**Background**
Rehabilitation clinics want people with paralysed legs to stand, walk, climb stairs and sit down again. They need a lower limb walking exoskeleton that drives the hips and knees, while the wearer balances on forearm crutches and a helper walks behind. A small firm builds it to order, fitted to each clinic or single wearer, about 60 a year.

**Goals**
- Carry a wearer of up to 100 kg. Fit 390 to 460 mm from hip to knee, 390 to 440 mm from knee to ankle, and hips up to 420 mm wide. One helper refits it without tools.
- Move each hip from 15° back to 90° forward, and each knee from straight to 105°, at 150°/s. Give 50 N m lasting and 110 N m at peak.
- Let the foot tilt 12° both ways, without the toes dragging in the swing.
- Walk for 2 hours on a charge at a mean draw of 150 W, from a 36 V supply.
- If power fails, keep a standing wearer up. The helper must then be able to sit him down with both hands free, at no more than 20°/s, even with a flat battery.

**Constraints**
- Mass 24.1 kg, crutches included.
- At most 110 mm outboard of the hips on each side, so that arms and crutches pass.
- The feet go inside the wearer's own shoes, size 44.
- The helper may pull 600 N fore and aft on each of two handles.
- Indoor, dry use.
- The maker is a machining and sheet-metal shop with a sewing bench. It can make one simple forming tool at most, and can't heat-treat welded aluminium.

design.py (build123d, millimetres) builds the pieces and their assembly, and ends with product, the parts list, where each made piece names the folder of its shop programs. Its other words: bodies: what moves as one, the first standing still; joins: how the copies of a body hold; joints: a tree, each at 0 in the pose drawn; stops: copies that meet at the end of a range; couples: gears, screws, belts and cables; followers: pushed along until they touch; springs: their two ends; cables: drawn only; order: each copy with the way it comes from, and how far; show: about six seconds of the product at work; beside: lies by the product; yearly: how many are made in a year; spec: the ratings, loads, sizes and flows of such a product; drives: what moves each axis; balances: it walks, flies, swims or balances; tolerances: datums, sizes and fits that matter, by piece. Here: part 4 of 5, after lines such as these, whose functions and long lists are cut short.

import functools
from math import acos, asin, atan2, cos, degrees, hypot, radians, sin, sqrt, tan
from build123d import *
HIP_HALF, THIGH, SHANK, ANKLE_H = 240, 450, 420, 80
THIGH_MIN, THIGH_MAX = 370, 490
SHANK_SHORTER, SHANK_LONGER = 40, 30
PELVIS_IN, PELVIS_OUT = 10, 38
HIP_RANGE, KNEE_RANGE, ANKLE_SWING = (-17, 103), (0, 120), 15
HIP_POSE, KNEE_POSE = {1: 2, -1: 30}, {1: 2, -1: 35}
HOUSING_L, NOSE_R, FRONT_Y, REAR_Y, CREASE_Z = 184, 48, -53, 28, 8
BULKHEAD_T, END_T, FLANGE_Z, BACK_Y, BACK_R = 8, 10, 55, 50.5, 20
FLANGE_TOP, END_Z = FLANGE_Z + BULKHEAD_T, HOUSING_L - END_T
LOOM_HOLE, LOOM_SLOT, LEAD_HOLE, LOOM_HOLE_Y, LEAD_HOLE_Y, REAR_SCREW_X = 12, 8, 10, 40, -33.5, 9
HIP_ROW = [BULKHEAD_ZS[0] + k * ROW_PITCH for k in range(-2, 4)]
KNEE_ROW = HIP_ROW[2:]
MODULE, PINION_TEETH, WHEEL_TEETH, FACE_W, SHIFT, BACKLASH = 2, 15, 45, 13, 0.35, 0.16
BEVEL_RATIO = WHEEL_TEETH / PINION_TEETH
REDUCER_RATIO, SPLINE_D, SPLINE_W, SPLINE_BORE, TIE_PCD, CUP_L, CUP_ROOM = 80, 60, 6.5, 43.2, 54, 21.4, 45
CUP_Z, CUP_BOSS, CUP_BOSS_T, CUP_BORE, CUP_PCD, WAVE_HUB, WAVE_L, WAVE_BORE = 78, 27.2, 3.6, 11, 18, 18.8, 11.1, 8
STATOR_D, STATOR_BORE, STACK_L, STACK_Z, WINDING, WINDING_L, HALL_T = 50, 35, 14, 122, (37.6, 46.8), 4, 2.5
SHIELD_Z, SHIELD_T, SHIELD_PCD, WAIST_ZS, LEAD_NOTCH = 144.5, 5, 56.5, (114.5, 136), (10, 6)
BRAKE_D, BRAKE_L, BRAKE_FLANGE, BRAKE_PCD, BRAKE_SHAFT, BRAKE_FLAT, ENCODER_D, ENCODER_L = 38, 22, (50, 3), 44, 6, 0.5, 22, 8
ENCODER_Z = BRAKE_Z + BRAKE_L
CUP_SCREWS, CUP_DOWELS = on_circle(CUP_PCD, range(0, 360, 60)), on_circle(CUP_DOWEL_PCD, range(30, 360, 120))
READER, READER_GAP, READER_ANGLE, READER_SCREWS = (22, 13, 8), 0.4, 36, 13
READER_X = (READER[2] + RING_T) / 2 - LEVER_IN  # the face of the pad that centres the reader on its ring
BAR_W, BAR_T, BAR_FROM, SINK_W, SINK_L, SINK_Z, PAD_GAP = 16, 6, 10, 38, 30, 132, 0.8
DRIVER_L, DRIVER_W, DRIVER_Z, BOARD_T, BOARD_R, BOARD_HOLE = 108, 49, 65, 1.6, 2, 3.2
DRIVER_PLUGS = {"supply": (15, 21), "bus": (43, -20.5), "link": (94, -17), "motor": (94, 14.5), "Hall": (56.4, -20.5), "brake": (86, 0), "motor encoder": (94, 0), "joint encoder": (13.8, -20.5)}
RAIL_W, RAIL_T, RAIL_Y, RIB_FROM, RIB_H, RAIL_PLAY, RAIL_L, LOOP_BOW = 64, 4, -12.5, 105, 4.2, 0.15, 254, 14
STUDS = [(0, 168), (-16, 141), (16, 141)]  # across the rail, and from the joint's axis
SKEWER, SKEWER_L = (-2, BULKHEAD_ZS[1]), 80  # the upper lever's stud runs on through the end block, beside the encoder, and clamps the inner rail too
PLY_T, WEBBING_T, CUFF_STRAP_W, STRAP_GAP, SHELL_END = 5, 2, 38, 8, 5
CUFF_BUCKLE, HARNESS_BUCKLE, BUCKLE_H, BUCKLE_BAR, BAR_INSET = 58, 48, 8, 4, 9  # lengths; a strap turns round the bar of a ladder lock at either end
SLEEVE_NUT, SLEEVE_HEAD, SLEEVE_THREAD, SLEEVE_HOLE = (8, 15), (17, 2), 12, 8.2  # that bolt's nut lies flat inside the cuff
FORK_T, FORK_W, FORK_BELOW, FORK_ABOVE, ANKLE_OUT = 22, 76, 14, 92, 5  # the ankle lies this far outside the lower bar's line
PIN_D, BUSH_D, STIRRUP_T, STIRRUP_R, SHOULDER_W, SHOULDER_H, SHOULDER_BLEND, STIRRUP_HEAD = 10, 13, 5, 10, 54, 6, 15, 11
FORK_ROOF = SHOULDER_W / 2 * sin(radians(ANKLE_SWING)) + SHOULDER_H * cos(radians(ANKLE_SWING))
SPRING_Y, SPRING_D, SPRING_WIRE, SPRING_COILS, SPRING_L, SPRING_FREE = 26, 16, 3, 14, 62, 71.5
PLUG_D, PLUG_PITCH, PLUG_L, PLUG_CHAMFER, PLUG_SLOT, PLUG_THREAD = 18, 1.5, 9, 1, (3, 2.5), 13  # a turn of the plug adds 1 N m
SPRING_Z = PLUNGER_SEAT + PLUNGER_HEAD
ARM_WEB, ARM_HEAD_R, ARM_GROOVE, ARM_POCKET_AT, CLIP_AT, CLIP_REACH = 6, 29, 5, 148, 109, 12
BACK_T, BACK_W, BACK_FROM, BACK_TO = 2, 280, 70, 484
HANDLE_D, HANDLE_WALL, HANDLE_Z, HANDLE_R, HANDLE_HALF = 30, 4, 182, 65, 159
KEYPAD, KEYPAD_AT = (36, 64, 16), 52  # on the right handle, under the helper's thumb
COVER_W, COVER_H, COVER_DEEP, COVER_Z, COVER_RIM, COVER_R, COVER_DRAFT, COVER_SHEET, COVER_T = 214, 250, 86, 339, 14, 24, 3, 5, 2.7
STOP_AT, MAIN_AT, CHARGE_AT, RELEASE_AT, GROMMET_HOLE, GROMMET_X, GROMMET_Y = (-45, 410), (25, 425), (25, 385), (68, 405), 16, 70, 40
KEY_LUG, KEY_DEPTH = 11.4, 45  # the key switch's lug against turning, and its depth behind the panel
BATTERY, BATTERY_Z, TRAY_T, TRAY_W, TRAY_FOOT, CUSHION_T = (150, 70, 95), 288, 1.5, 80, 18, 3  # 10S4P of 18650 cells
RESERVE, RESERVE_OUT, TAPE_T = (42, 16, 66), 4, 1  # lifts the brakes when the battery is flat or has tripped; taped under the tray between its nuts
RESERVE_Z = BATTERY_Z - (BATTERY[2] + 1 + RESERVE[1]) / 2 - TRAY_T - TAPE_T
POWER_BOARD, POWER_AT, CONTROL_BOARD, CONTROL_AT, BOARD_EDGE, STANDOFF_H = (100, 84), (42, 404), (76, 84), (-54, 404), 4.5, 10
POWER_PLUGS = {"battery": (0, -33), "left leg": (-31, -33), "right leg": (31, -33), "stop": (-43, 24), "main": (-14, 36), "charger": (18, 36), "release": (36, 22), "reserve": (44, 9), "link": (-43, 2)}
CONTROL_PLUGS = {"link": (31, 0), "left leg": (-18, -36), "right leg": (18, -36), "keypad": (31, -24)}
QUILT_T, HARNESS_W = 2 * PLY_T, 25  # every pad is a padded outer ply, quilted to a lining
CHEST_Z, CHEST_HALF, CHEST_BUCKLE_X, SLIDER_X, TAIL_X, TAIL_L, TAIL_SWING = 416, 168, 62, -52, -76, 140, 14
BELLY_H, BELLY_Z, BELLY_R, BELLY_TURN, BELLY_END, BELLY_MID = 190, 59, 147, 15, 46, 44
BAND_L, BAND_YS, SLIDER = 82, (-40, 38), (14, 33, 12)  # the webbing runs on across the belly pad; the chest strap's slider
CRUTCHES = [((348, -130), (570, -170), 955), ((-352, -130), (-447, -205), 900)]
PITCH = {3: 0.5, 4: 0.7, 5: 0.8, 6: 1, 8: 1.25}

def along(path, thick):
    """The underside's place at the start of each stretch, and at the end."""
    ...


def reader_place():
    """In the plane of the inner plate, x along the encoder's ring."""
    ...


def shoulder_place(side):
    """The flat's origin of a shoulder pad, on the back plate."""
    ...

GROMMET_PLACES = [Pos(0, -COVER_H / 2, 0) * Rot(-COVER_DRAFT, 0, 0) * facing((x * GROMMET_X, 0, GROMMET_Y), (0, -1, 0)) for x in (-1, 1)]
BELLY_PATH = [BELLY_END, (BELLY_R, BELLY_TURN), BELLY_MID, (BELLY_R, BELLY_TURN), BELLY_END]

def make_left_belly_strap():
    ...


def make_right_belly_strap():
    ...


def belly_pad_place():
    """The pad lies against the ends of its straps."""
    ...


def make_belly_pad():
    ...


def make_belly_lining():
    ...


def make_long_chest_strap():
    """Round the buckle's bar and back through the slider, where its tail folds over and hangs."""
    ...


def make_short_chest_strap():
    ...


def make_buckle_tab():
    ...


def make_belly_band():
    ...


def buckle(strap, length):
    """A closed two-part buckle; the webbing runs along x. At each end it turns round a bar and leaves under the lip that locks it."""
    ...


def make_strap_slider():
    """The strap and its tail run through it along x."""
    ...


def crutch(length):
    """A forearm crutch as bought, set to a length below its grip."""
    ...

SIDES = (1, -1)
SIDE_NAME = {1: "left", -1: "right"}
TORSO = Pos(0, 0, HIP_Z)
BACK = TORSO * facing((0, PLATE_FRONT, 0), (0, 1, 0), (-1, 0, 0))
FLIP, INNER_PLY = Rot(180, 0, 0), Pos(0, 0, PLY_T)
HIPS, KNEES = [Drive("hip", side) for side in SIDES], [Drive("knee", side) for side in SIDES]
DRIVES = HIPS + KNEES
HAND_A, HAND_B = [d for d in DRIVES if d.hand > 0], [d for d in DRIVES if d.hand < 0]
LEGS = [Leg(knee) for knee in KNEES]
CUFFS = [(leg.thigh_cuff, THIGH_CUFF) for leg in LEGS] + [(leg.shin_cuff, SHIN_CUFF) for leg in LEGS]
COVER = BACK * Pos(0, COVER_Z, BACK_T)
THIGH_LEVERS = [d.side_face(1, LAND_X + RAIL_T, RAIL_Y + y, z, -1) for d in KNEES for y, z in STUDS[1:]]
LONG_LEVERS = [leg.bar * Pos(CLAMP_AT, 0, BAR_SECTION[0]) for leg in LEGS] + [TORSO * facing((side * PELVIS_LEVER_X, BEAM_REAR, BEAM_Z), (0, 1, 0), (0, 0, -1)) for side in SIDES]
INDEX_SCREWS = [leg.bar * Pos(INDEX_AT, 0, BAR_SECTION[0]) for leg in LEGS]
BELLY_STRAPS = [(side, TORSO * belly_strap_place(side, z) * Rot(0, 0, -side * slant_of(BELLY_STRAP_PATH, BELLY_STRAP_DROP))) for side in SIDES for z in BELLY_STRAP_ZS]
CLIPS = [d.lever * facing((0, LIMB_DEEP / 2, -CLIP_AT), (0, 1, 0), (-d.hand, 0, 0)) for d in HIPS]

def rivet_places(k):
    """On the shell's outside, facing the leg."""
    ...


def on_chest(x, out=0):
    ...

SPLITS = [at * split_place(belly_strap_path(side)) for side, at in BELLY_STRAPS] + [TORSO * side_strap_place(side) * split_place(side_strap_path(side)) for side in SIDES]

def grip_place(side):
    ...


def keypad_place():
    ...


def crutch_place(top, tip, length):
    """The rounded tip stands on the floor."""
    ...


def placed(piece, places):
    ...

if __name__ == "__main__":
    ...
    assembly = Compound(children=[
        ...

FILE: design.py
        *placed(make_left_belly_strap(), [at for side, at in BELLY_STRAPS[:2]]),  # Left belly strap
        *placed(make_right_belly_strap(), [at for side, at in BELLY_STRAPS[2:]]),  # Right belly strap
        TORSO * belly_pad_place() * make_belly_pad(),  # Belly pad-1
        TORSO * belly_pad_place() * INNER_PLY * make_belly_lining(),  # Belly lining-1
        *placed(make_belly_band(), [TORSO * belly_pad_place() * along(BELLY_PATH, PLY_T)[2] * Pos((BELLY_MID - BAND_L) / 2, y, -WEBBING_T) for y in BAND_YS]),  # Belly band
        on_chest(-CHEST_HALF, out=WEBBING_T) * FLIP * make_long_chest_strap(),  # Long chest strap-1
        on_chest(CHEST_BUCKLE_X + STRAP_GAP) * make_short_chest_strap(),  # Short chest strap-1
        on_chest(SLIDER_X, out=WEBBING_T + BUCKLE_BAR / 2) * make_strap_slider(),  # Chest strap slider-1
        *placed(make_buckle_tab(), [at * Pos(STRAP_GAP, 0, 0) for at in SPLITS]),  # Buckle tab
        *placed(buckle(HARNESS_W, HARNESS_BUCKLE), [at * FLIP for at in SPLITS] + [on_chest(CHEST_BUCKLE_X, out=WEBBING_T)]),  # Harness buckle
        crutch_place(*CRUTCHES[0]) * crutch(CRUTCHES[0][2]),  # Left crutch-1
        crutch_place(*CRUTCHES[1]) * crutch(CRUTCHES[1][2]),  # Right crutch-1
    ])


# ---------------------------------------------------------------- product


def point(at, xyz=(0, 0, 0)):
    return [round(v, 3) for v in (at * Pos(*xyz)).position]


def way(at, xyz=(0, 0, 1)):
    return [round(v, 6) for v in ((at * Pos(*xyz)).position - at.position).normalized()]


def share(name, index, each=1):
    """The copies of a piece that fall to one drive or leg."""
    return [f"{name}-{index * each + k + 1}" for k in range(each)]


def one(name, index=0):
    return f"{name}-{index + 1}"


def put(copies, at=None, xyz=(0, 0, 1), travel=40):
    step = {"put": [copies] if isinstance(copies, str) else copies}
    return step if at is None else {**step, "from": way(at, xyz), "travel": travel}


def threaded(copies):
    return {**put(copies), "in_place": "threaded"}


def made(name, material, finish, **more):
    return {name: {"folder": name.lower().replace(" ", "_"), "material": material, "finish": finish, **more}}


def bought(what, material, finish, grams, **more):
    return {"bought": what, "material": material, "finish": finish, "grams": grams, **more}


def thread(male, d, start, end, pitch=None):
    return {"male": male, "d": d, "pitch": pitch or PITCH[d], "from": list(start), "to": list(end)}


AL_7075, AL_6061, AL_SHEET = "aluminium 7075-T6", "aluminium 6061-T6", "aluminium 5052-H32"
BLACK, ANODISED, BRIGHT, CLOTH, TEAL = "#1b1c1e paint", "#1b1c1e anodised", "aluminium", "#17181a fabric", "#148a96 paint"
RATED_TORQUE, PEAK_TORQUE = 60, 110
# 22 and 43 N m from the reducer give 63 and 123 at the joint through 3:1 at 95 %; the motor's 0.42 and 1.2 N m give 72 and more through 240:1 at 71 %
REDUCER = "strain wave reducer component set, cup type, size 17, ratio 80, 22 N m rated, 43 peak, 7300 rpm, output drilled 6 x 4.5 on 18 and reamed 3 x 3 on 19, input keyway 2"
MOTOR = "frameless brushless motor 50 x 14 with Hall sensors and thermistor, 36 V, 0.42 N m rated, 1.2 peak, wound for 0.048 N m/A, 7200 rpm"
BRAKE = "spring-applied brake 38 x 22 with flange 50, 0.4 N m, 36 V 5 W, hub for a flatted 6 mm shaft"
MOTOR_ENCODER = "kit encoder 22 x 8 with adhesive base, 1024 counts and index, for a flatted 6 mm shaft"
BEVEL_PAIR = "straight bevel gear, module 2, {} teeth, face 13, case-hardened to 58 HRC, {}"  # a matched pair, cut to order by a gear shop
BEARING, SHAFT_BEARING, NEEDLES = "thin section bearing 30 x 47 x 9, 6906-2RS", "thin section bearing 25 x 42 x 9, 6905-2RS", "drawn cup needle bearing 25 x 32 x 12, HK2512"
JOINT_ENCODER = "magnetic encoder ring and reader 54, bore 40, absolute 18 bit"
KEYPAD_POD = "keypad pod with split clamp for 30 mm tube, four keys and charge lamps, I2C, 3.3 V"
STOP_BUTTON = "mushroom emergency stop button for a 22 mm panel hole, latching, 2 NC and 1 NO contacts 48 V 3 A"
KEY_SWITCH = "key-operated selector for a 22 mm panel hole, 2 latching positions, 1 NO and 1 NC contacts 48 V 3 A"

# Every screw in metal is set with medium thread lock; it is named where the grip is too short to keep the screw tight without it.
pieces = {
    **made("Back plate", AL_6061, BLACK), **made("Pelvis beam", AL_6061, ANODISED), **made("Back post", AL_6061, BLACK), **made("Handle", AL_6061, BLACK),
    **made("Battery tray", AL_SHEET, BRIGHT), **made("Battery stop", AL_SHEET, BRIGHT), **made("Back cover", "ABS V0", "#1b1c1e plastic"),
    **made("Battery cushion", "foam", "dark grey foam"), **made("Reserve cushion", "foam", "dark grey foam"),
    **made("Power board", "FR4", "green plastic"), **made("Control board", "FR4", "green plastic"), **made("Driver board", "FR4", "green plastic"),
    **made("Pelvis slide", AL_7075, ANODISED), **made("Side arm", AL_7075, ANODISED),
    **made("Outer plate A", AL_7075, ANODISED), **made("Outer plate B", AL_7075, ANODISED), **made("Inner plate A", AL_7075, ANODISED), **made("Inner plate B", AL_7075, ANODISED),
    **made("Motor flange", AL_7075, ANODISED), **made("End block", AL_7075, ANODISED), **made("Nose web", AL_7075, ANODISED),
    **made("Hip cover", AL_SHEET, BLACK), **made("Knee cover", AL_SHEET, BLACK), **made("Rear cover", AL_SHEET, BLACK),
    **made("Reducer housing", AL_7075, ANODISED), **made("Motor housing", AL_7075, ANODISED), **made("Motor shield", AL_7075, ANODISED),
    **made("Rotor shaft", AL_7075, BRIGHT), **made("Pinion spacer", "stainless steel 303", "stainless steel"), **made("Wheel spacer", "stainless steel 303", "stainless steel"),
    **made("Corset clamp", AL_6061, BRIGHT), **made("Shoulder clamp", AL_6061, BRIGHT), **made("Ankle pad", "foam", "dark grey foam"),
    **made("Gear guard", "PA12", "#1b1c1e plastic"), **made("Knee shroud", "PA12", "#1b1c1e plastic"), **made("Driver bar", AL_6061, BRIGHT), **made("Thermal pad", "silicone", "light blue silicone"),
    "Hip lever": {"folder": "output_lever", "material": AL_7075, "finish": BRIGHT}, "Knee lever": {"folder": "output_lever", "material": AL_7075, "finish": ANODISED},
    **made("Output shaft", "stainless steel 420", "stainless steel"), **made("Outer cap", AL_6061, ANODISED), **made("Inner cap", AL_6061, ANODISED),
    **made("Thigh rail", AL_7075, BRIGHT), **made("Inner thigh rail", AL_7075, BRIGHT), **made("Cuff bracket", AL_7075, ANODISED), **made("Clamp shoe", "alloy steel 42CrMo4", "zinc steel"),
    **made("Thigh cuff shell", AL_7075, ANODISED), **made("Shin cuff shell", AL_7075, ANODISED),
    **made("Upper shank", AL_7075, ANODISED), **made("Lower shank", AL_7075, "#4a4d50 anodised"),
    **made("Ankle fork", AL_7075, ANODISED, threads=[thread(False, PLUG_D, (0, y * SPRING_Y, FORK_ABOVE), (0, y * SPRING_Y, FORK_ABOVE - PLUG_THREAD), PLUG_PITCH) for y in (-1, 1)]),
    **made("Spring plug", AL_7075, ANODISED, threads=[thread(True, PLUG_D, (0, 0, 0), (0, 0, PLUG_L), PLUG_PITCH)]), **made("Spring plunger", "phosphor bronze", "bronze"),
    **made("Ankle pin", "stainless steel 303", "stainless steel"), **made("Ankle bush", "phosphor bronze", "bronze"), **made("Ankle spring", "spring steel", "steel"),
    **made("Stirrup", "alloy steel 42CrMo4", BLACK), **made("Left foot plate", "spring steel", "white paint"), **made("Right foot plate", "spring steel", "white paint"),
    **made("Insole", "foam", "white foam"), **made("Insole liner", "foam", "white foam"),
    **{name: entry for piece in (
        "Thigh strap", "Long thigh strap", "Shin strap", "Corset", "Left shoulder pad", "Left shoulder lining",
        "Right shoulder pad", "Right shoulder lining", "Belly pad", "Left side strap", "Right side strap", "Left belly strap", "Right belly strap",
        "Long chest strap", "Short chest strap", "Buckle tab", "Belly band") for name, entry in made(piece, "fabric", CLOTH).items()},
    # Plies that only cushion are cut from foam sheet that is sold faced with jersey
    **{name: entry for piece in ("Thigh cuff pad", "Thigh cuff lining", "Shin cuff pad", "Shin cuff lining", "Corset lining", "Belly lining", "Back pad", "Back lining") for name, entry in made(piece, "foam", CLOTH).items()},
    **{name: {"bought": size, "finish": "ground steel" if size.startswith("ISO2338") else "zinc steel"} for name, size in {
        "Back screw, thread lock": "ISO7380 M5x12", "Post screw": "ISO7380 M5x35", "Tray stud": "STUD M4x10", "Tray nut": "ISO10511 M4", "Standoff": "STANDOFF M3x12",
        "Back cover stud": "STUD M4x12", "Back cover washer": "ISO7089 M4", "Back cover nut": "ISO10511 M4", "Board screw": "ISO7380 M3x6", "Slide screw": "ISO7380 M8x40",
        "Clip screw": "ISO7380 M4x8", "Plate screw": "ISO10642 M4x12", "Plate dowel": "ISO2338 4x12", "Row screw, thread lock": "ISO7380 M3x6", "Long row screw": "ISO7380 M3x12",
        "Cover screw, thread lock": "ISO7380 M3x6", "Wheel screw": "ISO4762 M6x16", "Lever screw": "ISO7380 M8x30", "Axis screw": "ISO10642 M6x60",
        "Reader screw": "ISO10642 M3x12", "Rail screw, thread lock": "ISO7380 M6x10", "Thigh cuff screw": "ISO7380 M6x20", "Shin cuff screw, thread lock": "ISO7380 M5x12", "Fork screw": "ISO10642 M6x20", "Ankle clip": "DIN6799 8",
        "Foot screw, thread lock": "ISO10642 M4x8", "Harness screw": "ISO7380 M5x16", "Harness nut": "CLINCH M5", "Tie bolt": "ISO4762 M3x55", "Shield screw": "ISO4762 M3x10",
        "Flexspline screw, thread lock": "ISO4762 M4x12", "Brake screw, thread lock": "ISO4762 M3x8", "Shroud screw, thread lock": "ISO4762 M3x8", "Rotor screw, thread lock": "ISO7380 M3x6",
        "Shin cuff bolt": "ISO4762 M6x55", "Shin cuff washer": "ISO7089 M6", "Thigh strap rivet": "RIVET 4x7", "Shin strap rivet": "RIVET 4x7"}.items()},
    **{f"Rotor bearing {ring} ring": {"bought": "BEARING 6800", "finish": "ground steel"} for ring in ("inner", "outer")},
    "Handle grip": bought("rubber handle grip for 30 mm tube, 110 long", "rubber", "black rubber", 52),
    "Keypad": bought(KEYPAD_POD, "pa6", "#2b2d30 plastic", 38),
    "Keypad clamp": bought(KEYPAD_POD, "pa6", "#2b2d30 plastic", 7),
    "Battery": bought("lithium-ion battery pack 36 V 10 Ah, 60 A peak, with protection board and thermistor", "plastic", "#2456a8 plastic", 2050),
    "Stop pin": bought("hardened dowel pin ISO 8734 8 m6 x 24", "bearing steel", "ground steel", 9.4),
    "Flexspline dowel": bought("hardened dowel pin ISO 8734 3 m6 x 10", "bearing steel", "ground steel", 0.55),
    "Harness spacer": bought("aluminium round spacer M5 x 8, plain, outside 10", "aluminium", "aluminium", 1.2),
    "Strap washer": bought("large washer ISO7093 M4, 12 x 1", "steel", "zinc steel", 0.8),
    "Shin cuff nut": bought("sleeve nut M6 x 15, flat head 17, hexagon socket 4, steel", "mild steel S235", "zinc steel", 6.9, threads=[thread(False, 6, (0, 0, -SLEEVE_NUT[1]), (0, 0, SLEEVE_THREAD - SLEEVE_NUT[1]))]),
    "Rotor washer": bought("large washer M3, 12 x 0.8", "steel", "zinc steel", 0.7),
    "Index screw": bought("knurled thumb screw M6 x 16, with collar, head 24 x 15", "steel", "blackened steel", 29, threads=[thread(True, 6, (0, 0, 0), (0, 0, -16))]),
    "Emergency stop button": bought(STOP_BUTTON, "pa6", "yellow plastic", 14, threads=[thread(True, 22, (0, 0, -0.5), (0, 0, -13), 1.5)]),
    "Emergency stop head": bought(STOP_BUTTON, "pa6", "red plastic", 14),
    "Emergency stop contacts": bought(STOP_BUTTON, "pa6", "grey plastic", 38),
    "Emergency stop nut": bought(STOP_BUTTON, "pa6", "grey plastic", 4, threads=[thread(False, 22, (0, 0, 0), (0, 0, -6), 1.5)]),
    "Main switch": bought("latching push switch 16 mm, 48 V 2 A", "stainless steel", "stainless steel", 14, threads=[thread(True, 16, (0, 0, 0), (0, 0, -16), 1)]),
    "Brake release switch": bought(KEY_SWITCH, "zinc alloy", "chrome", 36, threads=[thread(True, 22, (0, 0, -2), (0, 0, -16), 1.5)]),
    "Brake release contacts": bought(KEY_SWITCH, "pa6", "grey plastic", 31),
    "Brake release nut": bought(KEY_SWITCH, "pa6", "grey plastic", 2.5, threads=[thread(False, 22, (0, 0, 0), (0, 0, -5), 1.5)]),
    "Reserve battery": bought("lithium-polymer battery pack 36 V 0.3 Ah, 3 A peak, with protection board and thermistor", "plastic", "#2456a8 plastic", 95),
    "Charge socket": bought("round charging socket M16, front mounted, 3 pins, 60 V 5 A", "zinc", "nickel", 12, threads=[thread(True, 16, (0, 0, 0), (0, 0, -11.5), 1)]),
    "Panel nut": bought("panel nut M16 x 1", "brass", "nickel", 2, threads=[thread(False, 16, (0, 0, 0), (0, 0, -3), 1)]),
    "Grommet": bought("soft slit cable grommet, groove 16 x 2.7, bore 12", "rubber", "black rubber", 2),
    "Flange grommet": bought("soft slit cable grommet, groove 12 x 8, bore 10", "rubber", "black rubber", 0.5),
    "Lead grommet": bought("soft slit cable grommet, groove 10 x 8, bore 8", "rubber", "black rubber", 0.3),
    "End grommet": bought("soft slit cable grommet, groove 12 x 10, bore 10", "rubber", "black rubber", 0.6),
    "Loom clip": bought("nylon P-clip 10 mm, M4", "pa6", "black plastic", 1),
    "Circular spline": bought(REDUCER, "steel", "ground steel", 75),
    "Flexspline": bought(REDUCER, "steel", "steel", 30),
    "Wave generator": bought(REDUCER, "steel", "ground steel", 45),
    "Motor stator": bought(MOTOR, "steel", "blackened steel", 115),
    "Motor rotor": bought(MOTOR, "steel", "nickel", 49),
    "Brake": bought(BRAKE, "steel", "zinc steel", 125),
    "Brake disc": bought(BRAKE, "steel", "#7a5a3a plastic", 10),
    "Motor encoder": bought(MOTOR_ENCODER, "plastic", "black plastic", 5),
    "Motor encoder disc": bought(MOTOR_ENCODER, "aluminium", "nickel", 2),
    "Rotor key": bought("parallel key DIN 6885 A 2 x 2 x 8", "steel C45", "steel", 0.2),
    "Shaft circlip": bought("shaft circlip DIN 471 25 x 1.2, groove 23.9 x 1.3", "spring steel", "blackened steel", 1.9, flexible=True),
    "Bore circlip": bought("bore circlip DIN 472 42 x 1.75, groove 44.5 x 1.85", "spring steel", "blackened steel", 5.4, flexible=True),
    # The mesh is set by the shims, which come in steps of 0.1: one moves the pinion, and the pair behind the bearings the wheel
    "Pinion shim": bought("shim ring 40 x 50 x 1 DIN 988", "steel", "steel", 5.5),
    "Bearing shim": bought("shim ring 37 x 47 x 0.5 DIN 988", "steel", "steel", 2.6),
    "Bevel pinion": bought(BEVEL_PAIR.format(PINION_TEETH, "on its ground shaft 25"), "case-hardening steel 16MnCr5", "blackened steel", 161, threads=[thread(False, 4, (x, y, CUP_Z), (x, y, CUP_Z - 10)) for x, y in CUP_SCREWS]),
    "Bevel wheel": bought(BEVEL_PAIR.format(WHEEL_TEETH, "finish-bored"), "case-hardening steel 16MnCr5", "blackened steel", 231),
    "Joint bearing outer ring": bought(BEARING, "bearing steel", "ground steel", 22),
    "Joint bearing balls": bought(BEARING, "bearing steel", "brass", 6),
    "Joint bearing inner ring": bought(BEARING, "bearing steel", "ground steel", 17),
    "Pinion bearing outer ring": bought(SHAFT_BEARING, "bearing steel", "ground steel", 21),
    "Pinion bearing balls": bought(SHAFT_BEARING, "bearing steel", "brass", 6),
    "Pinion bearing inner ring": bought(SHAFT_BEARING, "bearing steel", "ground steel", 15),
    "Needle bearing cup": bought(NEEDLES, "bearing steel", "steel", 11),
    "Needle bearing needles": bought(NEEDLES, "bearing steel", "ground steel", 10),
    "Joint encoder ring": bought(JOINT_ENCODER, "steel", "dark grey plastic", 18),
    "Joint encoder reader": bought(JOINT_ENCODER, "aluminium", "#2456a8 plastic", 4),
    "Thigh clamp stud": bought("cam clamping lever M6 x 10, 70 long", "stainless steel", "stainless steel", 16, threads=[thread(True, 6, (0, 0, 0), (0, 0, -10))]),
    "Thigh clamp lever": bought("cam clamping lever M6 x 10, 70 long", "aluminium", BLACK, 17),
    "Through clamp stud": bought(f"cam clamping lever M6 x {SKEWER_L}, 70 long", "stainless steel", "stainless steel", 31, threads=[thread(True, 6, (0, 0, 20 - SKEWER_L), (0, 0, -SKEWER_L))]),
    "Through clamp lever": bought(f"cam clamping lever M6 x {SKEWER_L}, 70 long", "aluminium", BLACK, 17),
    "Cuff spacer": bought("stainless round spacer M6 x 5, plain, outside 10", "stainless steel", "stainless steel", 1.8),
    "Clamp stud": bought("cam clamping lever M6 x 16, 70 long", "stainless steel", "stainless steel", 17, threads=[thread(True, 6, (0, 0, 0), (0, 0, -16))]),
    "Clamp lever": bought("cam clamping lever M6 x 16, 70 long", "aluminium", BLACK, 17),
    "Cuff buckle": bought("quick-release strap buckle 38 mm with two ladder locks, glass-filled nylon", "pa6", "#101011 plastic", 20),
    "Chest strap slider": bought("three-bar slider for 25 mm webbing, glass-filled nylon", "pa6", "#101011 plastic", 2.5),
    "Harness buckle": bought("quick-release strap buckle 25 mm with ladder lock, glass-filled nylon", "pa6", "#101011 plastic", 9),
    **{f"{SIDE_NAME[side].title()} crutch": bought(f"telescopic forearm crutch, aluminium tube 22 and 19, set to {length}", "aluminium", TEAL, 550) for side, (_, _, length) in zip(SIDES, CRUTCHES)},
}


def plates(d):
    """A drive's outer and inner plate."""
    hand, kin = ("A", HAND_A) if d.hand > 0 else ("B", HAND_B)
    return one(f"Outer plate {hand}", kin.index(d)), one(f"Inner plate {hand}", kin.index(d))


def lever_of(d):
    return one(f"{d.joint.title()} lever", d.index % 2)


def cover_of(d):
    return one(f"{d.joint.title()} cover", d.index % 2)


def row_screws(d):
    first = sum(len(HIP_ROW if other in HIPS else KNEE_ROW) - 1 for other in DRIVES[: d.index])
    return [one("Row screw, thread lock", first + k) for k in range(len(HIP_ROW if d in HIPS else KNEE_ROW) - 1)]


def parts_of(index, *names):
    """Copies by name, or by (name, how many each has)."""
    return [copy for name in names for copy in (share(name, index) if isinstance(name, str) else share(name[0], index, name[1]))]


bodies, joins, joints, stops, couples, followers, drives, springs, order = {"back": []}, [], [], [], [], [], [], [], []

def add_drive(d):
    """Bodies, joins, joints and the order of assembly of one drive."""
    k, (outer, inner), hip = d.index, plates(d), d in HIPS
    own = lambda name: one(name, k)
    dowels, plate_screws, cover_screws, cup_dowels = share("Plate dowel", k, 4), share("Plate screw", k, 12), share("Cover screw, thread lock", k, 6), share("Flexspline dowel", k, len(CUP_DOWELS))
    shroud = [] if hip else parts_of(k % 2, "Knee shroud", ("Shroud screw, thread lock", 2))
    flange_grommets, shims = share("Lead grommet", k) + (share("Flange grommet", k) if hip else []), share("Bearing shim", k, 2)
    bearing = [[one(f"Joint bearing {part}", 2 * k + n) for part in ("outer ring", "balls", "inner ring")] for n in (0, 1)]
    rotor_bearing = [[one(f"Rotor bearing {part}", 2 * k + n) for part in ("outer ring", "inner ring")] for n in (0, 1)]
    pinion_bearing, needles = [own(f"Pinion bearing {part}") for part in ("outer ring", "balls", "inner ring")], parts_of(k, "Needle bearing cup", "Needle bearing needles")
    bodies[d.case] = [outer, inner, cover_of(d), *row_screws(d), *dowels, *plate_screws, *cover_screws, *bearing[0][:2], *bearing[1][:2], *shims, *flange_grommets,
                      *pinion_bearing[:2], *needles, rotor_bearing[0][0], rotor_bearing[1][0],
                      *parts_of(k, "Motor flange", "End block", "Nose web", "Rear cover", "Long row screw", "Driver bar", "Thermal pad", "Driver board", ("Board screw", 2), "Joint encoder reader", ("Reader screw", 2),
                                "Gear guard", "End grommet", "Reducer housing", "Pinion shim", "Bore circlip", "Circular spline", ("Tie bolt", 8), "Motor housing", "Motor stator", "Motor shield", ("Shield screw", 4),
                                "Brake", ("Brake screw, thread lock", 3), "Motor encoder")]
    bodies[d.output] = [lever_of(d), bearing[0][2], bearing[1][2], *shroud, *parts_of(k, "Stop pin", "Bevel wheel", ("Wheel screw", 6), "Wheel spacer", "Output shaft", ("Lever screw", 2), "Outer cap", "Inner cap", "Axis screw", "Joint encoder ring")]
    bodies[f"{d.name} pinion"] = [pinion_bearing[2], *cup_dowels, *parts_of(k, "Bevel pinion", "Shaft circlip", "Pinion spacer", "Flexspline", ("Flexspline screw, thread lock", 6))]
    bodies[f"{d.name} rotor"] = [rotor_bearing[0][1], rotor_bearing[1][1], *parts_of(k, "Rotor shaft", "Motor rotor", "Wave generator", "Rotor key", "Rotor washer", "Rotor screw, thread lock", "Brake disc", "Motor encoder disc")]
    joins.extend([[own("Output shaft"), lever_of(d), "press"], [own("Joint encoder ring"), own("Output shaft"), "glue"], [own("Thermal pad"), own("Driver bar"), "glue"], [own("Stop pin"), lever_of(d), "press"]])
    joins.extend([pin, own("Bevel pinion"), "press"] for pin in cup_dowels)
    joins.extend([[needles[0], own("Reducer housing"), "press"], [pinion_bearing[2], own("Bevel pinion"), "press"], [own("Gear guard"), own("Reducer housing"), "snap"],
                  [own("Motor stator"), own("Motor housing"), "glue"], [own("Motor rotor"), own("Rotor shaft"), "glue"], *[[rings[1], own("Rotor shaft"), "press"] for rings in rotor_bearing],
                  [rotor_bearing[1][0], own("Motor shield"), "glue"], [own("Motor encoder"), own("Brake"), "glue"], [own("Motor encoder disc"), own("Rotor shaft"), "glue"]])
    joins.extend([[own("End grommet"), own("End block"), "snap"], *[[ring, own("Motor flange"), "snap"] for ring in flange_grommets]])
    for n, plate in enumerate((outer, inner)):
        joins.extend([[bearing[n][0], plate, "press"], [bearing[n][2], own("Output shaft"), "press"], *[[pin, plate, "press"] for pin in dowels[2 * n : 2 * n + 2]]])

    (low, high), pose = (HIP_RANGE, HIP_POSE[d.side]) if hip else (KNEE_RANGE, KNEE_POSE[d.side])
    joints.append({"name": d.name, "type": "hinge", "on": d.output if hip else d.case, "moves": d.case if hip else d.output, "at": point(d.housing), "axis": [-1 if hip else 1, 0, 0], "range": [low - pose, high - pose]})
    for part in ("pinion", "rotor"):
        joints.append({"name": f"{d.name} {part}", "type": "hinge", "on": d.case, "moves": f"{d.name} {part}", "at": point(d.housing, (0, 0, FLANGE_TOP)), "axis": way(d.housing)})
    stops.extend({"joint": d.name, "at": end - pose, "between": [own("Stop pin"), inner]} for end in (low, high))
    couples.append({"follows": f"{d.name} pinion", "drive": d.name, "ratio": BEVEL_RATIO * d.hand * (1 if hip else -1), "between": [own("Bevel pinion"), own("Bevel wheel")]})
    couples.append({"follows": f"{d.name} rotor", "drive": f"{d.name} pinion", "ratio": -REDUCER_RATIO, "between": [own("Wave generator"), own("Flexspline")], "unit": True})
    drives.append({"joint": d.name, "by": [own("Motor stator"), own("Motor rotor")], "rated": RATED_TORQUE, "peak": PEAK_TORQUE, "speed": 172, "brake": True})

    at, out, back_in = d.housing, (d.hand, 0, 0), (-d.hand, 0, 0)
    order.append({"group": f"{d.name} output", "steps": [
        put(lever_of(d)), put(own("Output shaft"), at, back_in, 60), put(own("Joint encoder ring"), at, back_in, 20), put(own("Stop pin"), at, back_in),
        *[put(copies, d.lever, (0, -1, 0)) for copies in (shroud[:1], shroud[1:]) if copies], put(own("Gear guard"), at, out, 50), put(own("Bevel wheel"), at, out), put(share("Wheel screw", k, 6), at, out)]})
    down = (0, 0, -1)
    order.append({"group": f"{d.name} pinion", "steps": [put(own("Bevel pinion")), put(cup_dowels, at, travel=15)]})
    order.append({"group": f"{d.name} reducer", "steps": [
        put(own("Reducer housing")), put(needles, at, travel=60), put(f"@{d.name} pinion", at, down), put(own("Shaft circlip"), at), put(pinion_bearing, at), put(own("Bore circlip"), at), put(own("Pinion spacer"), at),
        put(own("Flexspline"), at), put(share("Flexspline screw, thread lock", k, 6), at), put(own("Circular spline"), at, travel=15)]})
    order.append({"group": f"{d.name} rotor", "steps": [
        put(own("Rotor shaft")), put(own("Motor rotor"), at, travel=60), put(rotor_bearing[0], at, down, 20), put(rotor_bearing[1], at), put(own("Rotor key"), at, (1, 0, 0), 10)]})
    order.append({"group": f"{d.name} motor", "steps": [
        put(own("Motor housing")), put(own("Motor stator"), at), put(f"@{d.name} rotor", at, travel=50), put(own("Motor shield"), at), put(share("Shield screw", k, 4), at),
        put(parts_of(k, "Brake", "Brake disc"), at), put(share("Brake screw, thread lock", k, 3), at), put(parts_of(k, "Motor encoder", "Motor encoder disc"), at, travel=15),
        put(own("Wave generator"), at, down, 15), put(own("Rotor washer"), at, down, 10), put(own("Rotor screw, thread lock"), at, down, 10)]})
    order.append({"group": f"{d.name} gear motor", "steps": [
        put(own("Motor flange")), put(flange_grommets, at, travel=15), put(own("Pinion shim"), at, travel=10), put(f"@{d.name} reducer", at), put(f"@{d.name} motor", at, travel=20), put(share("Tie bolt", k, 8), at, down, 60)]})
    order.append({"group": f"{d.name} end", "steps": [put(own("End block")), put(own("End grommet"), at, (0, 0, -1), 15)]})
    order.append({"group": f"{d.name} lid", "steps": [put(outer), put(shims[0], at, back_in, 15), put(bearing[0], at, back_in, 15)]})
    order.append({"group": f"{d.name} front", "steps": [
        put(own("Driver bar")), put(own("Thermal pad"), d.bar, travel=10), put(own("Driver board"), d.bar), put(share("Board screw", k, 2), d.bar), put(cover_of(d), d.bar, (0, 0, -1), 80), put(row_screws(d), d.bar, (0, 0, -1))]})
    order.append({"group": f"{d.name} drive", "steps": [
        put(inner), put(shims[1], at, out), put(bearing[1], at, out), put(own("Joint encoder reader"), at, out), put(share("Reader screw", k, 2), at, out), put(f"@{d.name} output", at, out, 70),
        {"put": [f"@{d.name} gear motor"], "path": [[round(v * far, 3) for v in way(at, xyz)] for xyz, far in (((0, 0, 1), 25), (out, 70))]},
        put(f"@{d.name} end", at), put(own("Nose web"), at, (0, -1, 0), 20), put(dowels[2:], at, back_in), put(plate_screws[6:], at, back_in),
        put(own("Wheel spacer"), at, out), put(f"@{d.name} lid", at, out), put(dowels[:2], at, out), put(plate_screws[:6], at, out), put(own("Inner cap"), at, back_in), put(own("Outer cap"), at, out), put(own("Axis screw"), at, out, 70),
        # The leads are long enough to be plugged in while the front cover is held 60 off
        put(own("Rear cover"), at, (0, 1, 0)), put(cover_screws[2:], at, (0, 1, 0)), put(f"@{d.name} front", at, (0, -1, 0), 60), put([own("Long row screw"), *cover_screws[:2]], at, (0, -1, 0))]})


def add_cuff(part, k, body):
    """The straps are riveted to the shell and carry the leg. The pad only lines them, and is tacked to them last, beside the rivets; on a thin leg its ends overlap."""
    thigh = part == "Thigh"
    n = k if thigh else k + 2
    at, shell, pad, lining = CUFFS[n][0], one(f"{part} cuff shell", k), one(f"{part} cuff pad", k), one(f"{part} cuff lining", k)
    straps = parts_of(k, ("Thigh strap", 2), ("Long thigh strap", 2)) if thigh else share("Shin strap", k, 4)
    screws = share("Thigh cuff screw", k, len(STUDS)) if thigh else parts_of(k, "Shin cuff nut", "Shin cuff screw, thread lock")
    buckles, rivets, washers = share("Cuff buckle", n, 2), share(f"{part} strap rivet", k, 8), share("Strap washer", n, 8)
    bodies[body] += [shell, pad, lining, *straps, *buckles, *rivets, *washers, *screws]
    joins.extend([[lining, pad, "sew"], *[[strap, pad, "sew"] for strap in straps], *[[strap, buckles[m % 2], "tie"] for m, strap in enumerate(straps)]])
    ends = [(rivet_places(n)[4 * m], slice(4 * m, 4 * m + 4)) for m in (0, 1)]
    order.extend({"group": f"{clasp} threaded", "steps": [put(clasp), threaded(straps[m::2])]} for m, clasp in enumerate(buckles))
    order.append({"group": f"{shell} strapped", "steps": [
        put(shell), *[put(f"@{clasp} threaded", at, travel=150) for clasp in buckles], *[put(washers[four], place, travel=10) for place, four in ends], *[put(rivets[four], place, (0, 0, -1), 15) for place, four in ends]]})
    order.append({"group": f"{pad} sewn", "steps": [put(pad), put(lining, at, travel=150)]})
    return f"@{shell} strapped", screws, put(f"@{pad} sewn", at, (0, 0, 1 if thigh else -1), 150)


def add_leg(leg, hip, knee):
    """The slides, the ankle and the cuffs of one leg, and its order of assembly."""
    k, side, name = leg.index, leg.side, leg.name
    own = lambda piece: one(piece, k)
    out, back_in, foot_plate = (side, 0, 0), (-side, 0, 0), f"{name.title()} foot plate-1"
    rails, rail_screws, spacers = parts_of(k, "Thigh rail", "Inner thigh rail"), share("Rail screw, thread lock", k, 6), share("Cuff spacer", k, len(STUDS))
    studs, levers = (parts_of(k, (f"Thigh clamp {part}", 2), f"Through clamp {part}") for part in ("stud", "lever"))
    pelvis_clamp = [one("Clamp stud", k + 2), one("Clamp lever", k + 2)]
    bodies[hip.output] += [*parts_of(k, "Pelvis slide", "Side arm", ("Slide screw", 2), "Loom clip", "Clip screw"), *pelvis_clamp]
    bodies[hip.case] += rails + rail_screws
    bodies[knee.case] += [*studs, *levers, *spacers, own("Cuff bracket"), own("Clamp shoe")]
    bodies[knee.output] += parts_of(k, "Upper shank", "Shin cuff washer", "Shin cuff bolt", "Clamp stud", "Clamp lever")
    bodies[f"{name} lower shank"] = parts_of(k, "Lower shank", ("Fork screw", 2), "Ankle fork", "Ankle pin", "Ankle clip", "Ankle pad", ("Ankle spring", 2), ("Spring plug", 2))
    bodies[f"{name} index screw"] = [own("Index screw")]
    bodies[f"{name} foot"] = [foot_plate, *parts_of(k, "Stirrup", "Ankle bush", ("Foot screw, thread lock", 3), "Insole", "Insole liner")]
    joins.extend([[own("Ankle bush"), own("Stirrup"), "press"], [own("Insole"), foot_plate, "glue"], [own("Insole liner"), own("Insole"), "glue"], [own("Ankle pad"), own("Ankle fork"), "glue"]])

    seated = {hip.name: 90 - HIP_POSE[side], knee.name: 90 - KNEE_POSE[side]}  # the frame is fitted to its wearer on a stool
    slides = [  # name, on, moves, lever, way, range, the pair that is clamped, the pair that stops it
        (f"{name} pelvis width", "back", hip.output, LONG_LEVERS[k + 2], list(out), (-PELVIS_IN, PELVIS_OUT), [pelvis_clamp[0], "Pelvis beam-1"], [pelvis_clamp[0], "Pelvis beam-1"]),
        (f"{name} thigh length", hip.case, knee.case, THIGH_LEVERS[2 * k], way(hip.housing), (THIGH_MIN - THIGH, THIGH_MAX - THIGH), [studs[0], rails[0]], [studs[0], rails[0]]),
        (f"{name} shank length", knee.output, f"{name} lower shank", LONG_LEVERS[k], way(leg.bar, (1, 0, 0)), (-SHANK_SHORTER, SHANK_LONGER), [own("Lower shank"), own("Upper shank")], [own("Clamp stud"), own("Lower shank")])]
    index, turns = f"{name} index screw", 17 * 360  # it is taken out to set the shank's length
    joints.append({"name": index, "type": "screw", "on": knee.output, "moves": index, "at": point(INDEX_SCREWS[k]), "axis": way(INDEX_SCREWS[k]), "pitch": PITCH[6], "range": [0, turns], "comes_out": True})
    for joint, on, moves, at, axis, ends, clamped, stopping in slides:
        after = {**seated, index: turns} if on == knee.output else seated
        joints.append({"name": joint, "type": "slide", "on": on, "moves": moves, "at": point(at), "axis": axis, "range": list(ends), "holds_by": clamped, "after": after})
        stops.extend({"joint": joint, "at": end, "between": stopping} for end in ends)
    joints.append({"name": f"{name} ankle", "type": "hinge", "on": f"{name} lower shank", "moves": f"{name} foot", "at": point(leg.foot), "axis": [1, 0, 0], "range": [-ANKLE_SWING, ANKLE_SWING], "after": seated})
    stops.extend({"joint": f"{name} ankle", "at": end, "between": [own("Stirrup"), own("Ankle fork")]} for end in (-ANKLE_SWING, ANKLE_SWING))
    for spring, plunger, y in zip(share("Ankle spring", k, 2), share("Spring plunger", k, 2), (-SPRING_Y, SPRING_Y)):
        body, seat = f"{name} {'rear' if y * side > 0 else 'front'} plunger", point(leg.fork, (0, y, SPRING_Z))
        bodies[body] = [plunger]
        joints.append({"name": body, "type": "slide", "on": f"{name} lower shank", "moves": body, "at": seat, "axis": way(leg.fork), "range": [0, round(FORK_ROOF - SHOULDER_H, 1)]})
        stops.append({"joint": body, "at": 0, "between": [plunger, own("Ankle fork")]})
        followers.append({"joint": body, "between": [plunger, own("Stirrup")], "toward": -1})
        springs.append({"copy": spring, "from": [body, seat], "to": [f"{name} lower shank", point(leg.fork, (0, y, SPRING_Z + SPRING_L))]})

    (thigh_shell, thigh_screws, thigh_pad), (shin_shell, shin_screws, shin_pad) = add_cuff("Thigh", k, knee.case), add_cuff("Shin", k, knee.output)
    order.append({"group": f"{name} sole", "steps": [
        put(own("Stirrup")), put(own("Ankle bush"), leg.pin, (0, 0, 1), 10), put(foot_plate, leg.foot, (0, 0, -1)), put(share("Foot screw, thread lock", k, 3), leg.foot, (0, 0, -1)),
        put(own("Insole"), leg.foot, travel=110), put(own("Insole liner"), leg.foot, travel=110)]})
    order.append({"group": f"{name} ankle unit", "steps": [
        put(own("Ankle fork")), put(f"@{name} sole", leg.foot, (0, 0, -1)), put(own("Ankle pin"), leg.pin, (0, 0, -1)),
        *[put(share(piece, k, 2), leg.foot, travel=100) for piece in ("Spring plunger", "Ankle spring", "Spring plug")],
        put(own("Ankle clip"), leg.pin, (-1, 0, 0), 20), put(own("Ankle pad"), leg.pin, (0, 0, -1), 10), put(own("Lower shank"), leg.bar), put(share("Fork screw", k, 2), leg.bar)]})
    order.append({"group": f"{name} shank unit", "steps": [
        put(own("Upper shank")), put(shin_shell, leg.foot, back_in), put(shin_screws, leg.foot, back_in, 20), put(own("Shin cuff washer"), leg.foot, out), put(own("Shin cuff bolt"), leg.foot, out, 70), shin_pad,
        put(f"@{name} ankle unit", leg.bar, (1, 0, 0), 140), put([own("Clamp stud"), own("Clamp lever")], leg.bar), put(own("Index screw"), leg.bar)]})
    order.append({"group": f"{name} leg", "steps": [
        put(f"@{hip.name} drive"), put(rails[0], knee.housing, out), put(rails[1], knee.housing, back_in), put(rail_screws[:3], knee.housing, out), put(rail_screws[3:], knee.housing, back_in),
        put(f"@{knee.name} drive", knee.housing, (0, 0, -1), 120), *[put([stud, lever], knee.housing, out, 90) for stud, lever in zip(studs, levers)],
        put(own("Clamp shoe"), knee.housing, back_in), put(spacers, knee.housing, back_in), put(own("Cuff bracket"), knee.housing, back_in), put(thigh_shell, knee.housing, back_in), put(thigh_screws, knee.housing, back_in, 30), thigh_pad,
        put(f"@{name} shank unit", knee.lever, (0, 1, 0), 60), put(share("Lever screw", knee.index, 2), knee.lever, (0, -1, 0))]})
    order.append({"group": f"{name} arm", "steps": [
        put(own("Side arm")), put(own("Pelvis slide"), TORSO, back_in), put(share("Slide screw", k, 2), TORSO, out, 50), put(own("Loom clip"), CLIPS[k]), put(own("Clip screw"), CLIPS[k])]})
    return [put(f"@{name} arm", TORSO, out, 140), put(pelvis_clamp, BACK), put(f"@{name} leg", hip.lever, (0, -1, 0), 80), put(share("Lever screw", hip.index, 2), hip.lever, (0, -1, 0))]


for drive in DRIVES:
    add_drive(drive)
leg_steps = [step for leg, hip, knee in zip(LEGS, HIPS, KNEES) for step in add_leg(leg, hip, knee)]

FORWARD, REARWARD = (0, -1, 0), (0, 1, 0)
clinched = parts_of(0, ("Tray stud", 8), ("Back cover stud", 6), ("Standoff", 8))
belly_straps = share("Left belly strap", 0, 2) + share("Right belly strap", 0, 2)
harness_straps = [*belly_straps, "Left side strap-1", "Right side strap-1", "Long chest strap-1"]
joins += [
    *[[post, "Handle-1", "weld"] for post in share("Back post", 0, 2)], *[[half, "Handle-1", "clamp"] for half in ("Keypad-1", "Keypad clamp-1")],
    *[[grip, "Handle-1", "glue"] for grip in share("Handle grip", 0, 2)], *[[piece, "Battery tray-1", "glue"] for piece in ("Battery cushion-1", "Reserve cushion-1")],
    ["Reserve battery-1", "Reserve cushion-1", "glue"], *[[ring, "Back cover-1", "snap"] for ring in share("Grommet", 0, 2)],
    *[[part, "Back plate-1", "press"] for part in share("Harness nut", 0, 8) + clinched],
    ["Corset lining-1", "Corset-1", "sew"], ["Belly lining-1", "Belly pad-1", "sew"], *[[f"{side} shoulder lining-1", f"{side} shoulder pad-1", "sew"] for side in ("Left", "Right")],
    # The back pad peels off the harness screws: hook-and-loop tape is sewn to it and to the three linings
    *[["Back pad-1", piece, "sew"] for piece in ("Back lining-1", "Corset lining-1", "Left shoulder lining-1", "Right shoulder lining-1")],
    *[[f"{side} side strap-1", f"{side} shoulder lining-1", "sew"] for side in ("Left", "Right")], *[[strap, "Corset-1", "sew"] for strap in belly_straps],
    # Each strap is wound round the ladder lock's bar in one half of its buckle, and a tab carries the other: undone, the belly pad comes away and the shoulders open
    *[[strap, one("Harness buckle", n), "tie"] for n, strap in enumerate(harness_straps)],
    # The tabs and the short chest strap are sewn round their buckle's bar
    *[[one("Buckle tab", n), piece, "sew"] for n in range(len(SPLITS)) for piece in (one("Harness buckle", n), "Belly pad-1" if n < len(belly_straps) else "Corset-1")],
    ["Long chest strap-1", "Right shoulder pad-1", "sew"], ["Short chest strap-1", "Left shoulder pad-1", "sew"], ["Short chest strap-1", "Harness buckle-7", "sew"], ["Long chest strap-1", "Chest strap slider-1", "tie"],
    *[[band, "Belly pad-1", "sew"] for band in share("Belly band", 0, 2)],
]
order += [
    {"group": "tray", "steps": [put("Battery tray-1"), put("Battery cushion-1", TORSO, FORWARD, 80), *[put(piece, TORSO, (0, 0, -1)) for piece in ("Reserve cushion-1", "Reserve battery-1")]]},
    {"group": "cover", "steps": [
        put("Back cover-1"), put(["Emergency stop button-1", "Emergency stop head-1"], BACK), put("Emergency stop nut-1", TORSO, FORWARD), put("Emergency stop contacts-1", TORSO, FORWARD),
        put("Brake release switch-1", BACK), put("Brake release nut-1", TORSO, FORWARD), put("Brake release contacts-1", TORSO, FORWARD),
        put(["Main switch-1", "Charge socket-1"], BACK), put(share("Panel nut", 0, 2), TORSO, FORWARD), *[put(one("Grommet", n), COVER * at, travel=10) for n, at in enumerate(GROMMET_PLACES)]]},
    {"group": "handle frame", "steps": [put("Handle-1"), put(share("Back post", 0, 2), BACK)]},
    {"group": "corset", "steps": [put("Corset-1"), put("Corset lining-1", TORSO, travel=260)]},
    {"group": "belly pad", "steps": [
        put("Belly pad-1"), put("Belly lining-1", TORSO, REARWARD), put(share("Belly band", 0, 2), TORSO, FORWARD),
        *[put(one(name, n), SPLITS[n], (0, 0, -1), 20) for name in ("Buckle tab", "Harness buckle") for n in range(len(belly_straps))], threaded(belly_straps)]},
    *[{"group": f"{SIDE_NAME[side]} side strap", "steps": [put(one("Buckle tab", n)), put(one("Harness buckle", n), SPLITS[n], (0, 0, -1), 20), threaded(harness_straps[n])]} for n, side in enumerate(SIDES, len(belly_straps))],
    {"group": "chest strap", "steps": [put("Short chest strap-1"), put("Harness buckle-7", TORSO, FORWARD), threaded("Long chest strap-1"), {**put("Chest strap slider-1"), "along": "Long chest strap-1"}]},
    {"group": "back pad", "steps": [put("Back pad-1"), put("Back lining-1", TORSO, FORWARD)]},
    *[{"group": f"{SIDE_NAME[side]} shoulder", "steps": [put(f"{SIDE_NAME[side].title()} shoulder pad-1"), put(f"{SIDE_NAME[side].title()} shoulder lining-1", shoulder_place(side), (0, 1, 0), 200)]} for side in SIDES],
    put("Back plate-1"), put(share("Harness nut", 0, 8), BACK), put(clinched, TORSO, FORWARD, 20), put("Pelvis beam-1", BACK), put(share("Back screw, thread lock", 0, 4), TORSO, FORWARD), put("@handle frame", BACK),
    put(share("Back screw, thread lock", 0, 10)[4:] + share("Post screw", 0, 4), TORSO, FORWARD, 50), *[put(one("Handle grip", n), grip_place(side), travel=120) for n, side in enumerate(SIDES)],
    put("Keypad-1", keypad_place(), (0, 1, 0), 20), put("Keypad clamp-1", keypad_place(), (0, -1, 0), 20),
    put("Battery-1", BACK), put(share("Battery stop", 0, 2), BACK, travel=80), put("@tray", BACK, travel=80), put(share("Tray nut", 0, 8), BACK), put(["Power board-1", "Control board-1"], BACK), put(share("Board screw", 1, 8), BACK),
    *leg_steps, put("@cover", BACK, travel=100), put(share("Back cover washer", 0, 6), BACK), put(share("Back cover nut", 0, 6), BACK),
    put("@corset", TORSO, travel=450), put("@left shoulder", TORSO, travel=100), put("@right shoulder", TORSO, travel=100),
    put(share("Harness spacer", 0, 8), TORSO, FORWARD, 15), put(parts_of(0, ("Corset clamp", 2), ("Shoulder clamp", 2)), TORSO, FORWARD, 10), put(share("Harness screw", 0, 8), TORSO, FORWARD, 20),
    put("@back pad", TORSO, (0, 0, -1), 500), put("@left side strap", TORSO, (1, 0, 0), 80), put("@right side strap", TORSO, (-1, 0, 0), 80),
    put("@belly pad", TORSO, FORWARD, 150), put("@chest strap", TORSO, FORWARD),
    put("Left crutch-1", TORSO, (1, 0, 0), 200), put("Right crutch-1", TORSO, (-1, 0, 0), 200),
]


def lead(d, finish, *stretches):
    """A cable. Each stretch is (body, place, points); a point may be followed by its heading."""
    stations = [(body, at, p) for body, at, points in stretches for p in points]
    line = [Vector(point(at, p[:3])) for _, at, p in stations]
    spans = [(b - a).normalized() for a, b in zip(line, line[1:])]
    headings = [way(Location(), tuple(a + b)) for a, b in zip(spans[:1] + spans, spans + spans[-1:])]
    return {"d": d, "finish": finish, "through": [[body, point(at, p[:3]), way(at, p[3:]) if p[3:] else heading] for (body, at, p), heading in zip(stations, headings)]}


def on_driver(name, high):
    """A driver's plug, in its housing."""
    x, y = DRIVER_PLUGS[name]
    return y, FRONT_Y + BAR_T + BOARD_T + high, DRIVER_Z + x


def on_back(board_at, plug, high):
    return board_at[0] + plug[0], board_at[1] + plug[1], BACK_T + STANDOFF_H + BOARD_T + high


def leg_loom(hip, power):
    """From the back through the grommet, along the side arm and round the reducer's barrel to the hip's driver. The power cable is a flat twin, 3.7 x 7.4."""
    u, s, d, z = -hip.side, 1 if power else -1, 3.7 if power else 4.5, BACK_T + GROMMET_Y + (2.4 if power else -2.4)
    x, clip, leg = 2.4 * s, -hip.hand * CLIP_REACH + 2.4 * s, f"{SIDE_NAME[hip.side]} leg"
    plug = on_back(POWER_AT, POWER_PLUGS[leg], 14) if power else on_back(CONTROL_AT, CONTROL_PLUGS[leg], 8)
    across = [(plug[0] + u * 34, 352, z, u, 0, 0), (u * 60, 350, z, u, 0, 0)] if plug[0] * u < 30 else []
    bottom = COVER_Z - COVER_H / 2
    end = [(23.5, -20, 80), (*on_driver("supply", 15), 0, -1, 0)] if power else [(-23.5, -21, 82), (-21, -31, 94), on_driver("bus", 8)]  # the supply runs straight into its plug
    return lead(d, "black rubber",
                ("back", BACK, [plug, *across, (u * 82, 326, z, 0, -1, 0), (u * 82, 252, z, 0, -1, 0), (u * GROMMET_X, bottom + 6, z, 0, -1, 0), (u * GROMMET_X, bottom - 4, z, 0, -1, 0),
                                (u * 96, 165, z + 24), (u * 131, 161, z + 33)]),
                (hip.output, hip.lever, [(clip - hip.hand * 26, 22 - s * 2.6, -268), (clip, 38, -222), (clip, 28, -160), (clip, 25.5, -CLIP_AT - 8, 0, 0, 1), (clip, 25.5, 8 - CLIP_AT, 0, 0, 1)]),
                (hip.case, hip.housing, [(x, 88, -8), (x, 105, 26), (x, 90, 48, 0, -1, 0), (x, 73, 34), (x, 56, 22, 0, -1, 0), (x, LOOM_HOLE_Y, 39, 0, 0, 1), (x, LOOM_HOLE_Y, FLANGE_TOP, 0, 0, 1), (s * 12, 33, 80),
                                         (s * 23, 21, 82), (s * 27.5, 0, 80, 0, -1, 0), *end]))


def thigh_loop(hip, knee):
    """Power and signals from the hip's driver to the knee's, past each brake. It slides in both end grommets, and a U behind each motor takes up the thigh's length."""
    inside = [(*on_driver("link", 13), 0, 1, 0), (-23, -12, 162), (-23, 12, 160), (-20, 35, 144), (-19.5, 38, 120, 0, 0, -1), (0, 41, 100, 1, 0, 0), (19.5, 38, 120, 0, 0, 1), (10, LOOM_HOLE_Y, 148),
              (0, LOOM_HOLE_Y, END_Z - 2, 0, 0, 1), (0, LOOM_HOLE_Y, HOUSING_L + 2, 0, 0, 1)]
    return lead(6.5, "black rubber", (hip.case, hip.housing, [*inside, (hip.hand * LOOP_BOW, LOOM_HOLE_Y, THIGH / 2, 0, 0, 1)]),
                (knee.case, knee.housing, [(*p[:3], *[-v for v in p[3:]]) for p in inside[::-1]]))


def drive_leads(d):
    """Motor, Hall sensors, brake and both encoders to their driver, each with a loop behind the front cover."""
    notch, (y, z) = SHIELD_Z - LEAD_NOTCH[1] / 2, tuple((reader_place() * Pos(0, READER[1] / 2)).position)[:2]
    return [lead(size, finish, (d.case, d.housing, points)) for size, finish, points in (
        (3.5, "#1f4fa0 rubber", [(2, -WINDING[1] / 2, notch, 0, -1, 0), (2, -29, notch, 0, -1, 0), (1, -39.5, notch - 11, 0, 0, -1), (11, -36, 117, 1, 0, 0), (22, -29, 130, 0, 0, 1), (22, -24, 152), (17, -25, 163), on_driver("motor", 13)]),
        (2.5, "grey rubber", [(-2.5, -WINDING[1] / 2, notch, 0, -1, 0), (-2.5, -30, notch, 0, -1, 0), (-3, -38, notch - 9, 0, 0, -1), (-4, -37, 104), (-12, -35, 94, -1, 0, 0), (-17, -32, 108), on_driver("Hall", 7)]),
        (2, "red rubber", [(-4, -18.6, ENCODER_Z - 5, 0, -1, 0), (-8, -31, 157), (-14, -34, 140), (-15, -32, 126), (-9, -32, 119, 1, 0, 0), (-6, -35, 132), on_driver("brake", 6)]),
        (2, "grey rubber", [(0, -ENCODER_D / 2, ENCODER_Z + 2, 0, -1, 0), (2, -22, ENCODER_Z + 2, 0, -1, 0), (10, -31, 162), (15, -35, 140), (14, -33, 129), (8, -34, 124, -1, 0, 0), (5, -37, 138), on_driver("motor encoder", 6)]),
        (2.5, "grey rubber", [(-d.hand * (READER_X - READER[2] / 4), y, z), (-d.hand * 20, -30, 42), (-d.hand * 7, LEAD_HOLE_Y, 45), (0, LEAD_HOLE_Y, FLANGE_Z - 2, 0, 0, 1), (0, LEAD_HOLE_Y, FLANGE_TOP, 0, 0, 1),
                              (-1, -36, 84), (-8, -38, 100, -1, 0, 0), (-16, -35, 92), on_driver("joint encoder", 7)]))]


def back_leads():
    """Both batteries and the cover's switches and socket to the power board, with loops that let the cover be lifted 100; that to the control board, and the keypad too."""
    power, face, top, bottom = functools.partial(on_back, POWER_AT), BACK_T + COVER_DEEP, BATTERY_Z + BATTERY[2] / 2, COVER_Z - COVER_H / 2
    (stop_x, stop_y), (reserve_x, reserve_y) = POWER_PLUGS["stop"], POWER_PLUGS["reserve"]
    (key_x, key_y), key_z, z = RELEASE_AT, face - KEY_DEPTH + 8, BACK_T + GROMMET_Y
    keypad = lead(3, "black rubber", ("back", BACK, [on_back(CONTROL_AT, CONTROL_PLUGS["keypad"], 8), (-8, 366, 50), (60, 352, 54, 1, 0, 0), (82, 326, 54, 0, -1, 0), (82, 252, 52, 0, -1, 0),
                                                     (GROMMET_X + 4, bottom + 6, z, 0, -1, 0), (GROMMET_X + 4, bottom - 4, z, 0, -1, 0), (96, 182, 62), (131, 184, 73), (200, 198, 50)]),
                  ("back", keypad_place(), [(0, (HANDLE_D + KEYPAD[2]) / 2, -KEYPAD[1] / 2, 0, 0, 1)]))
    return [keypad] + [lead(size, finish, ("back", BACK, points)) for size, finish, points in (
        (6, "red rubber", [(55, top, 62, 0, 1, 0), (50, top + 24, 53), (*power(POWER_PLUGS["battery"], 16), 0, 0, -1)]),
        *[(2.5, "yellow rubber", [(STOP_AT[0] + 19, STOP_AT[1] + 5 * pole, face - 40, 1, 0, 0), (-6, 400, 56 + 2 * pole), (0, 376, 64 + 2 * pole), (-18, 362, 64 + 2 * pole, -1, 0, 0), (-30, 376, 54 + 2 * pole), (-14, 392, 42 + 2 * pole),
                                  (-4, 414, 38 + 2 * pole), (*power((stop_x, stop_y + 2.5 * pole), 9), 0, 0, -1)]) for pole in (-1, 1)],
        (3, "red rubber", [(*MAIN_AT, face - 28, 0, 0, -1), (38, 433, 47), (72, 436, 50), (84, 444, 62), (68, 450, 70, -1, 0, 0), (40, 448, 52), (*power(POWER_PLUGS["main"], 9), 0, 0, -1)]),
        (3, "red rubber", [(key_x + 10, key_y - 20, key_z, 0, -1, 0), (82, 368, 56), (92, 372, 70), (94, 396, 60), (92, 414, 40), (*power(POWER_PLUGS["release"], 9), 0, 0, -1)]),
        (3.5, "yellow rubber", [(key_x - 10, key_y - 20, key_z, 0, -1, 0), (48, 366, 66), (20, 362, 77, -1, 0, 0), (-28, 366, 77), (-44, 378, 60), (STOP_AT[0], STOP_AT[1] - 15, key_z, 0, 1, 0)]),
        *[(1.5, f"{colour} rubber", [(RESERVE[0] / 2, RESERVE_Z, 26 + pole, 1, 0, 0), (76, 232, 26 + pole), (90, 256, 26 + pole, 0, 1, 0), (96, 340, 28 + pole), (96, 385, 30 + pole), (90, 404, 31 + pole),
                                     (*power((reserve_x, reserve_y + pole), 8), 0, 0, -1)]) for pole, colour in ((1, "red"), (-1, "black"))],
        (4, "red rubber", [(*CHARGE_AT, face - 18, 0, 0, -1), (30, 378, 52), (42, 388, 46), (36, 404, 50), (18, 404, 52), (16, 416, 38), (44, 432, 36), (*power(POWER_PLUGS["charger"], 9), 0, 0, -1)]),
        (4, "grey rubber", [(*power(POWER_PLUGS["link"], 8), 0, 0, 1), (-12, POWER_AT[1], 33, -1, 0, 0), (*on_back(CONTROL_AT, CONTROL_PLUGS["link"], 8), 0, 0, -1)]))]


# Supply rails
#   BAT    36 V (42 V charged), 30 A rated, 55 A peak: battery with its protection board, red lead to the power board, where every branch has its fuse; the charger feeds it through F3 and a diode, 2 A
#   DRIVE  36 V, 15 A rated and 27 A peak a leg: BAT through a 30 A fuse (F1, F4) and a soft-starting pair of transistors (Q1 to Q4), whose gates run through the stop button's second contact and the controller's enable; clamped against regeneration
#   LOGIC  36 V, 1 A: BAT through fuse F2 and the main switch. It stays on when the stop button is pressed, so that every driver keeps its count; 12 V and 3.3 V for the control board, and each driver's 3.3 V, are made from it
#   HOLD   36 V, 0.7 A: LOGIC through the stop button's first contact (yellow leads). It feeds the brakes and each driver's 12 V for the gates, so either contact alone stops the drives; the controller reads HOLD and both DRIVEs
#   FREE   36 V, 0.6 A: BAT (F5, D8) or the reserve battery (F6, D9; half an hour's worth, kept full through R28), through the stop button's NO contact and the key switch's in series: the stop must be latched and the key turned.
#          On each driver it first shorts the motor through the bridge's low side, without the processor, and only then lifts the brake: under 150 N m a joint sinks at about 13 degrees a second, and the helper has both hands free.
#          The key switch's NC contact lies in the gate line of Q1 to Q4, so the drives can't be started while the key is turned
# Loads
#   hip drivers: DRIVE by the flat twin (2 x 2.5 mm2); LOGIC, HOLD, FREE and CAN by the 4.5 mm loom
#   knee drivers: all by the mid-thigh loop (4 x 0.75 mm2, each on a contact of its own, behind the hip driver's 10 A fuse, and six thin cores), so their own supply and bus plugs stay empty
#   each motor (7.4 A rated, 13.5 A peak): its driver's three-phase bridge, blue lead; its Hall sensors and thermistor: its driver's inputs, grey lead
#   each brake (0.15 A, released by current): HOLD or FREE and its driver's low-side switches, red lead
#   each motor encoder (A, B, index) and joint encoder (SPI): its driver's inputs, grey leads
#   on a driver no two plugs are alike: XT30 supply, Micro-Fit 10 link and 6 motor, and JST GH with 2 pins for the brake, 5 motor encoder, 6 bus, 7 Hall sensors and thermistor, 8 joint encoder
#   inertial sensor, radio and buzzer: on the control board, which the grey link cable joins to the power board; keypad: the control board's I2C, black lead
cables = [*[leg_loom(hip, power) for hip in HIPS for power in (True, False)], *[thigh_loop(hip, knee) for hip, knee in zip(HIPS, KNEES)], *[cable for d in DRIVES for cable in drive_leads(d)], *back_leads()]


def stride(left_hip, left_knee, right_hip, right_knee, seconds):
    return {"move": {"left hip": left_hip - HIP_POSE[1], "left knee": left_knee - KNEE_POSE[1], "right hip": right_hip - HIP_POSE[-1], "right knee": right_knee - KNEE_POSE[-1]}, "seconds": seconds}
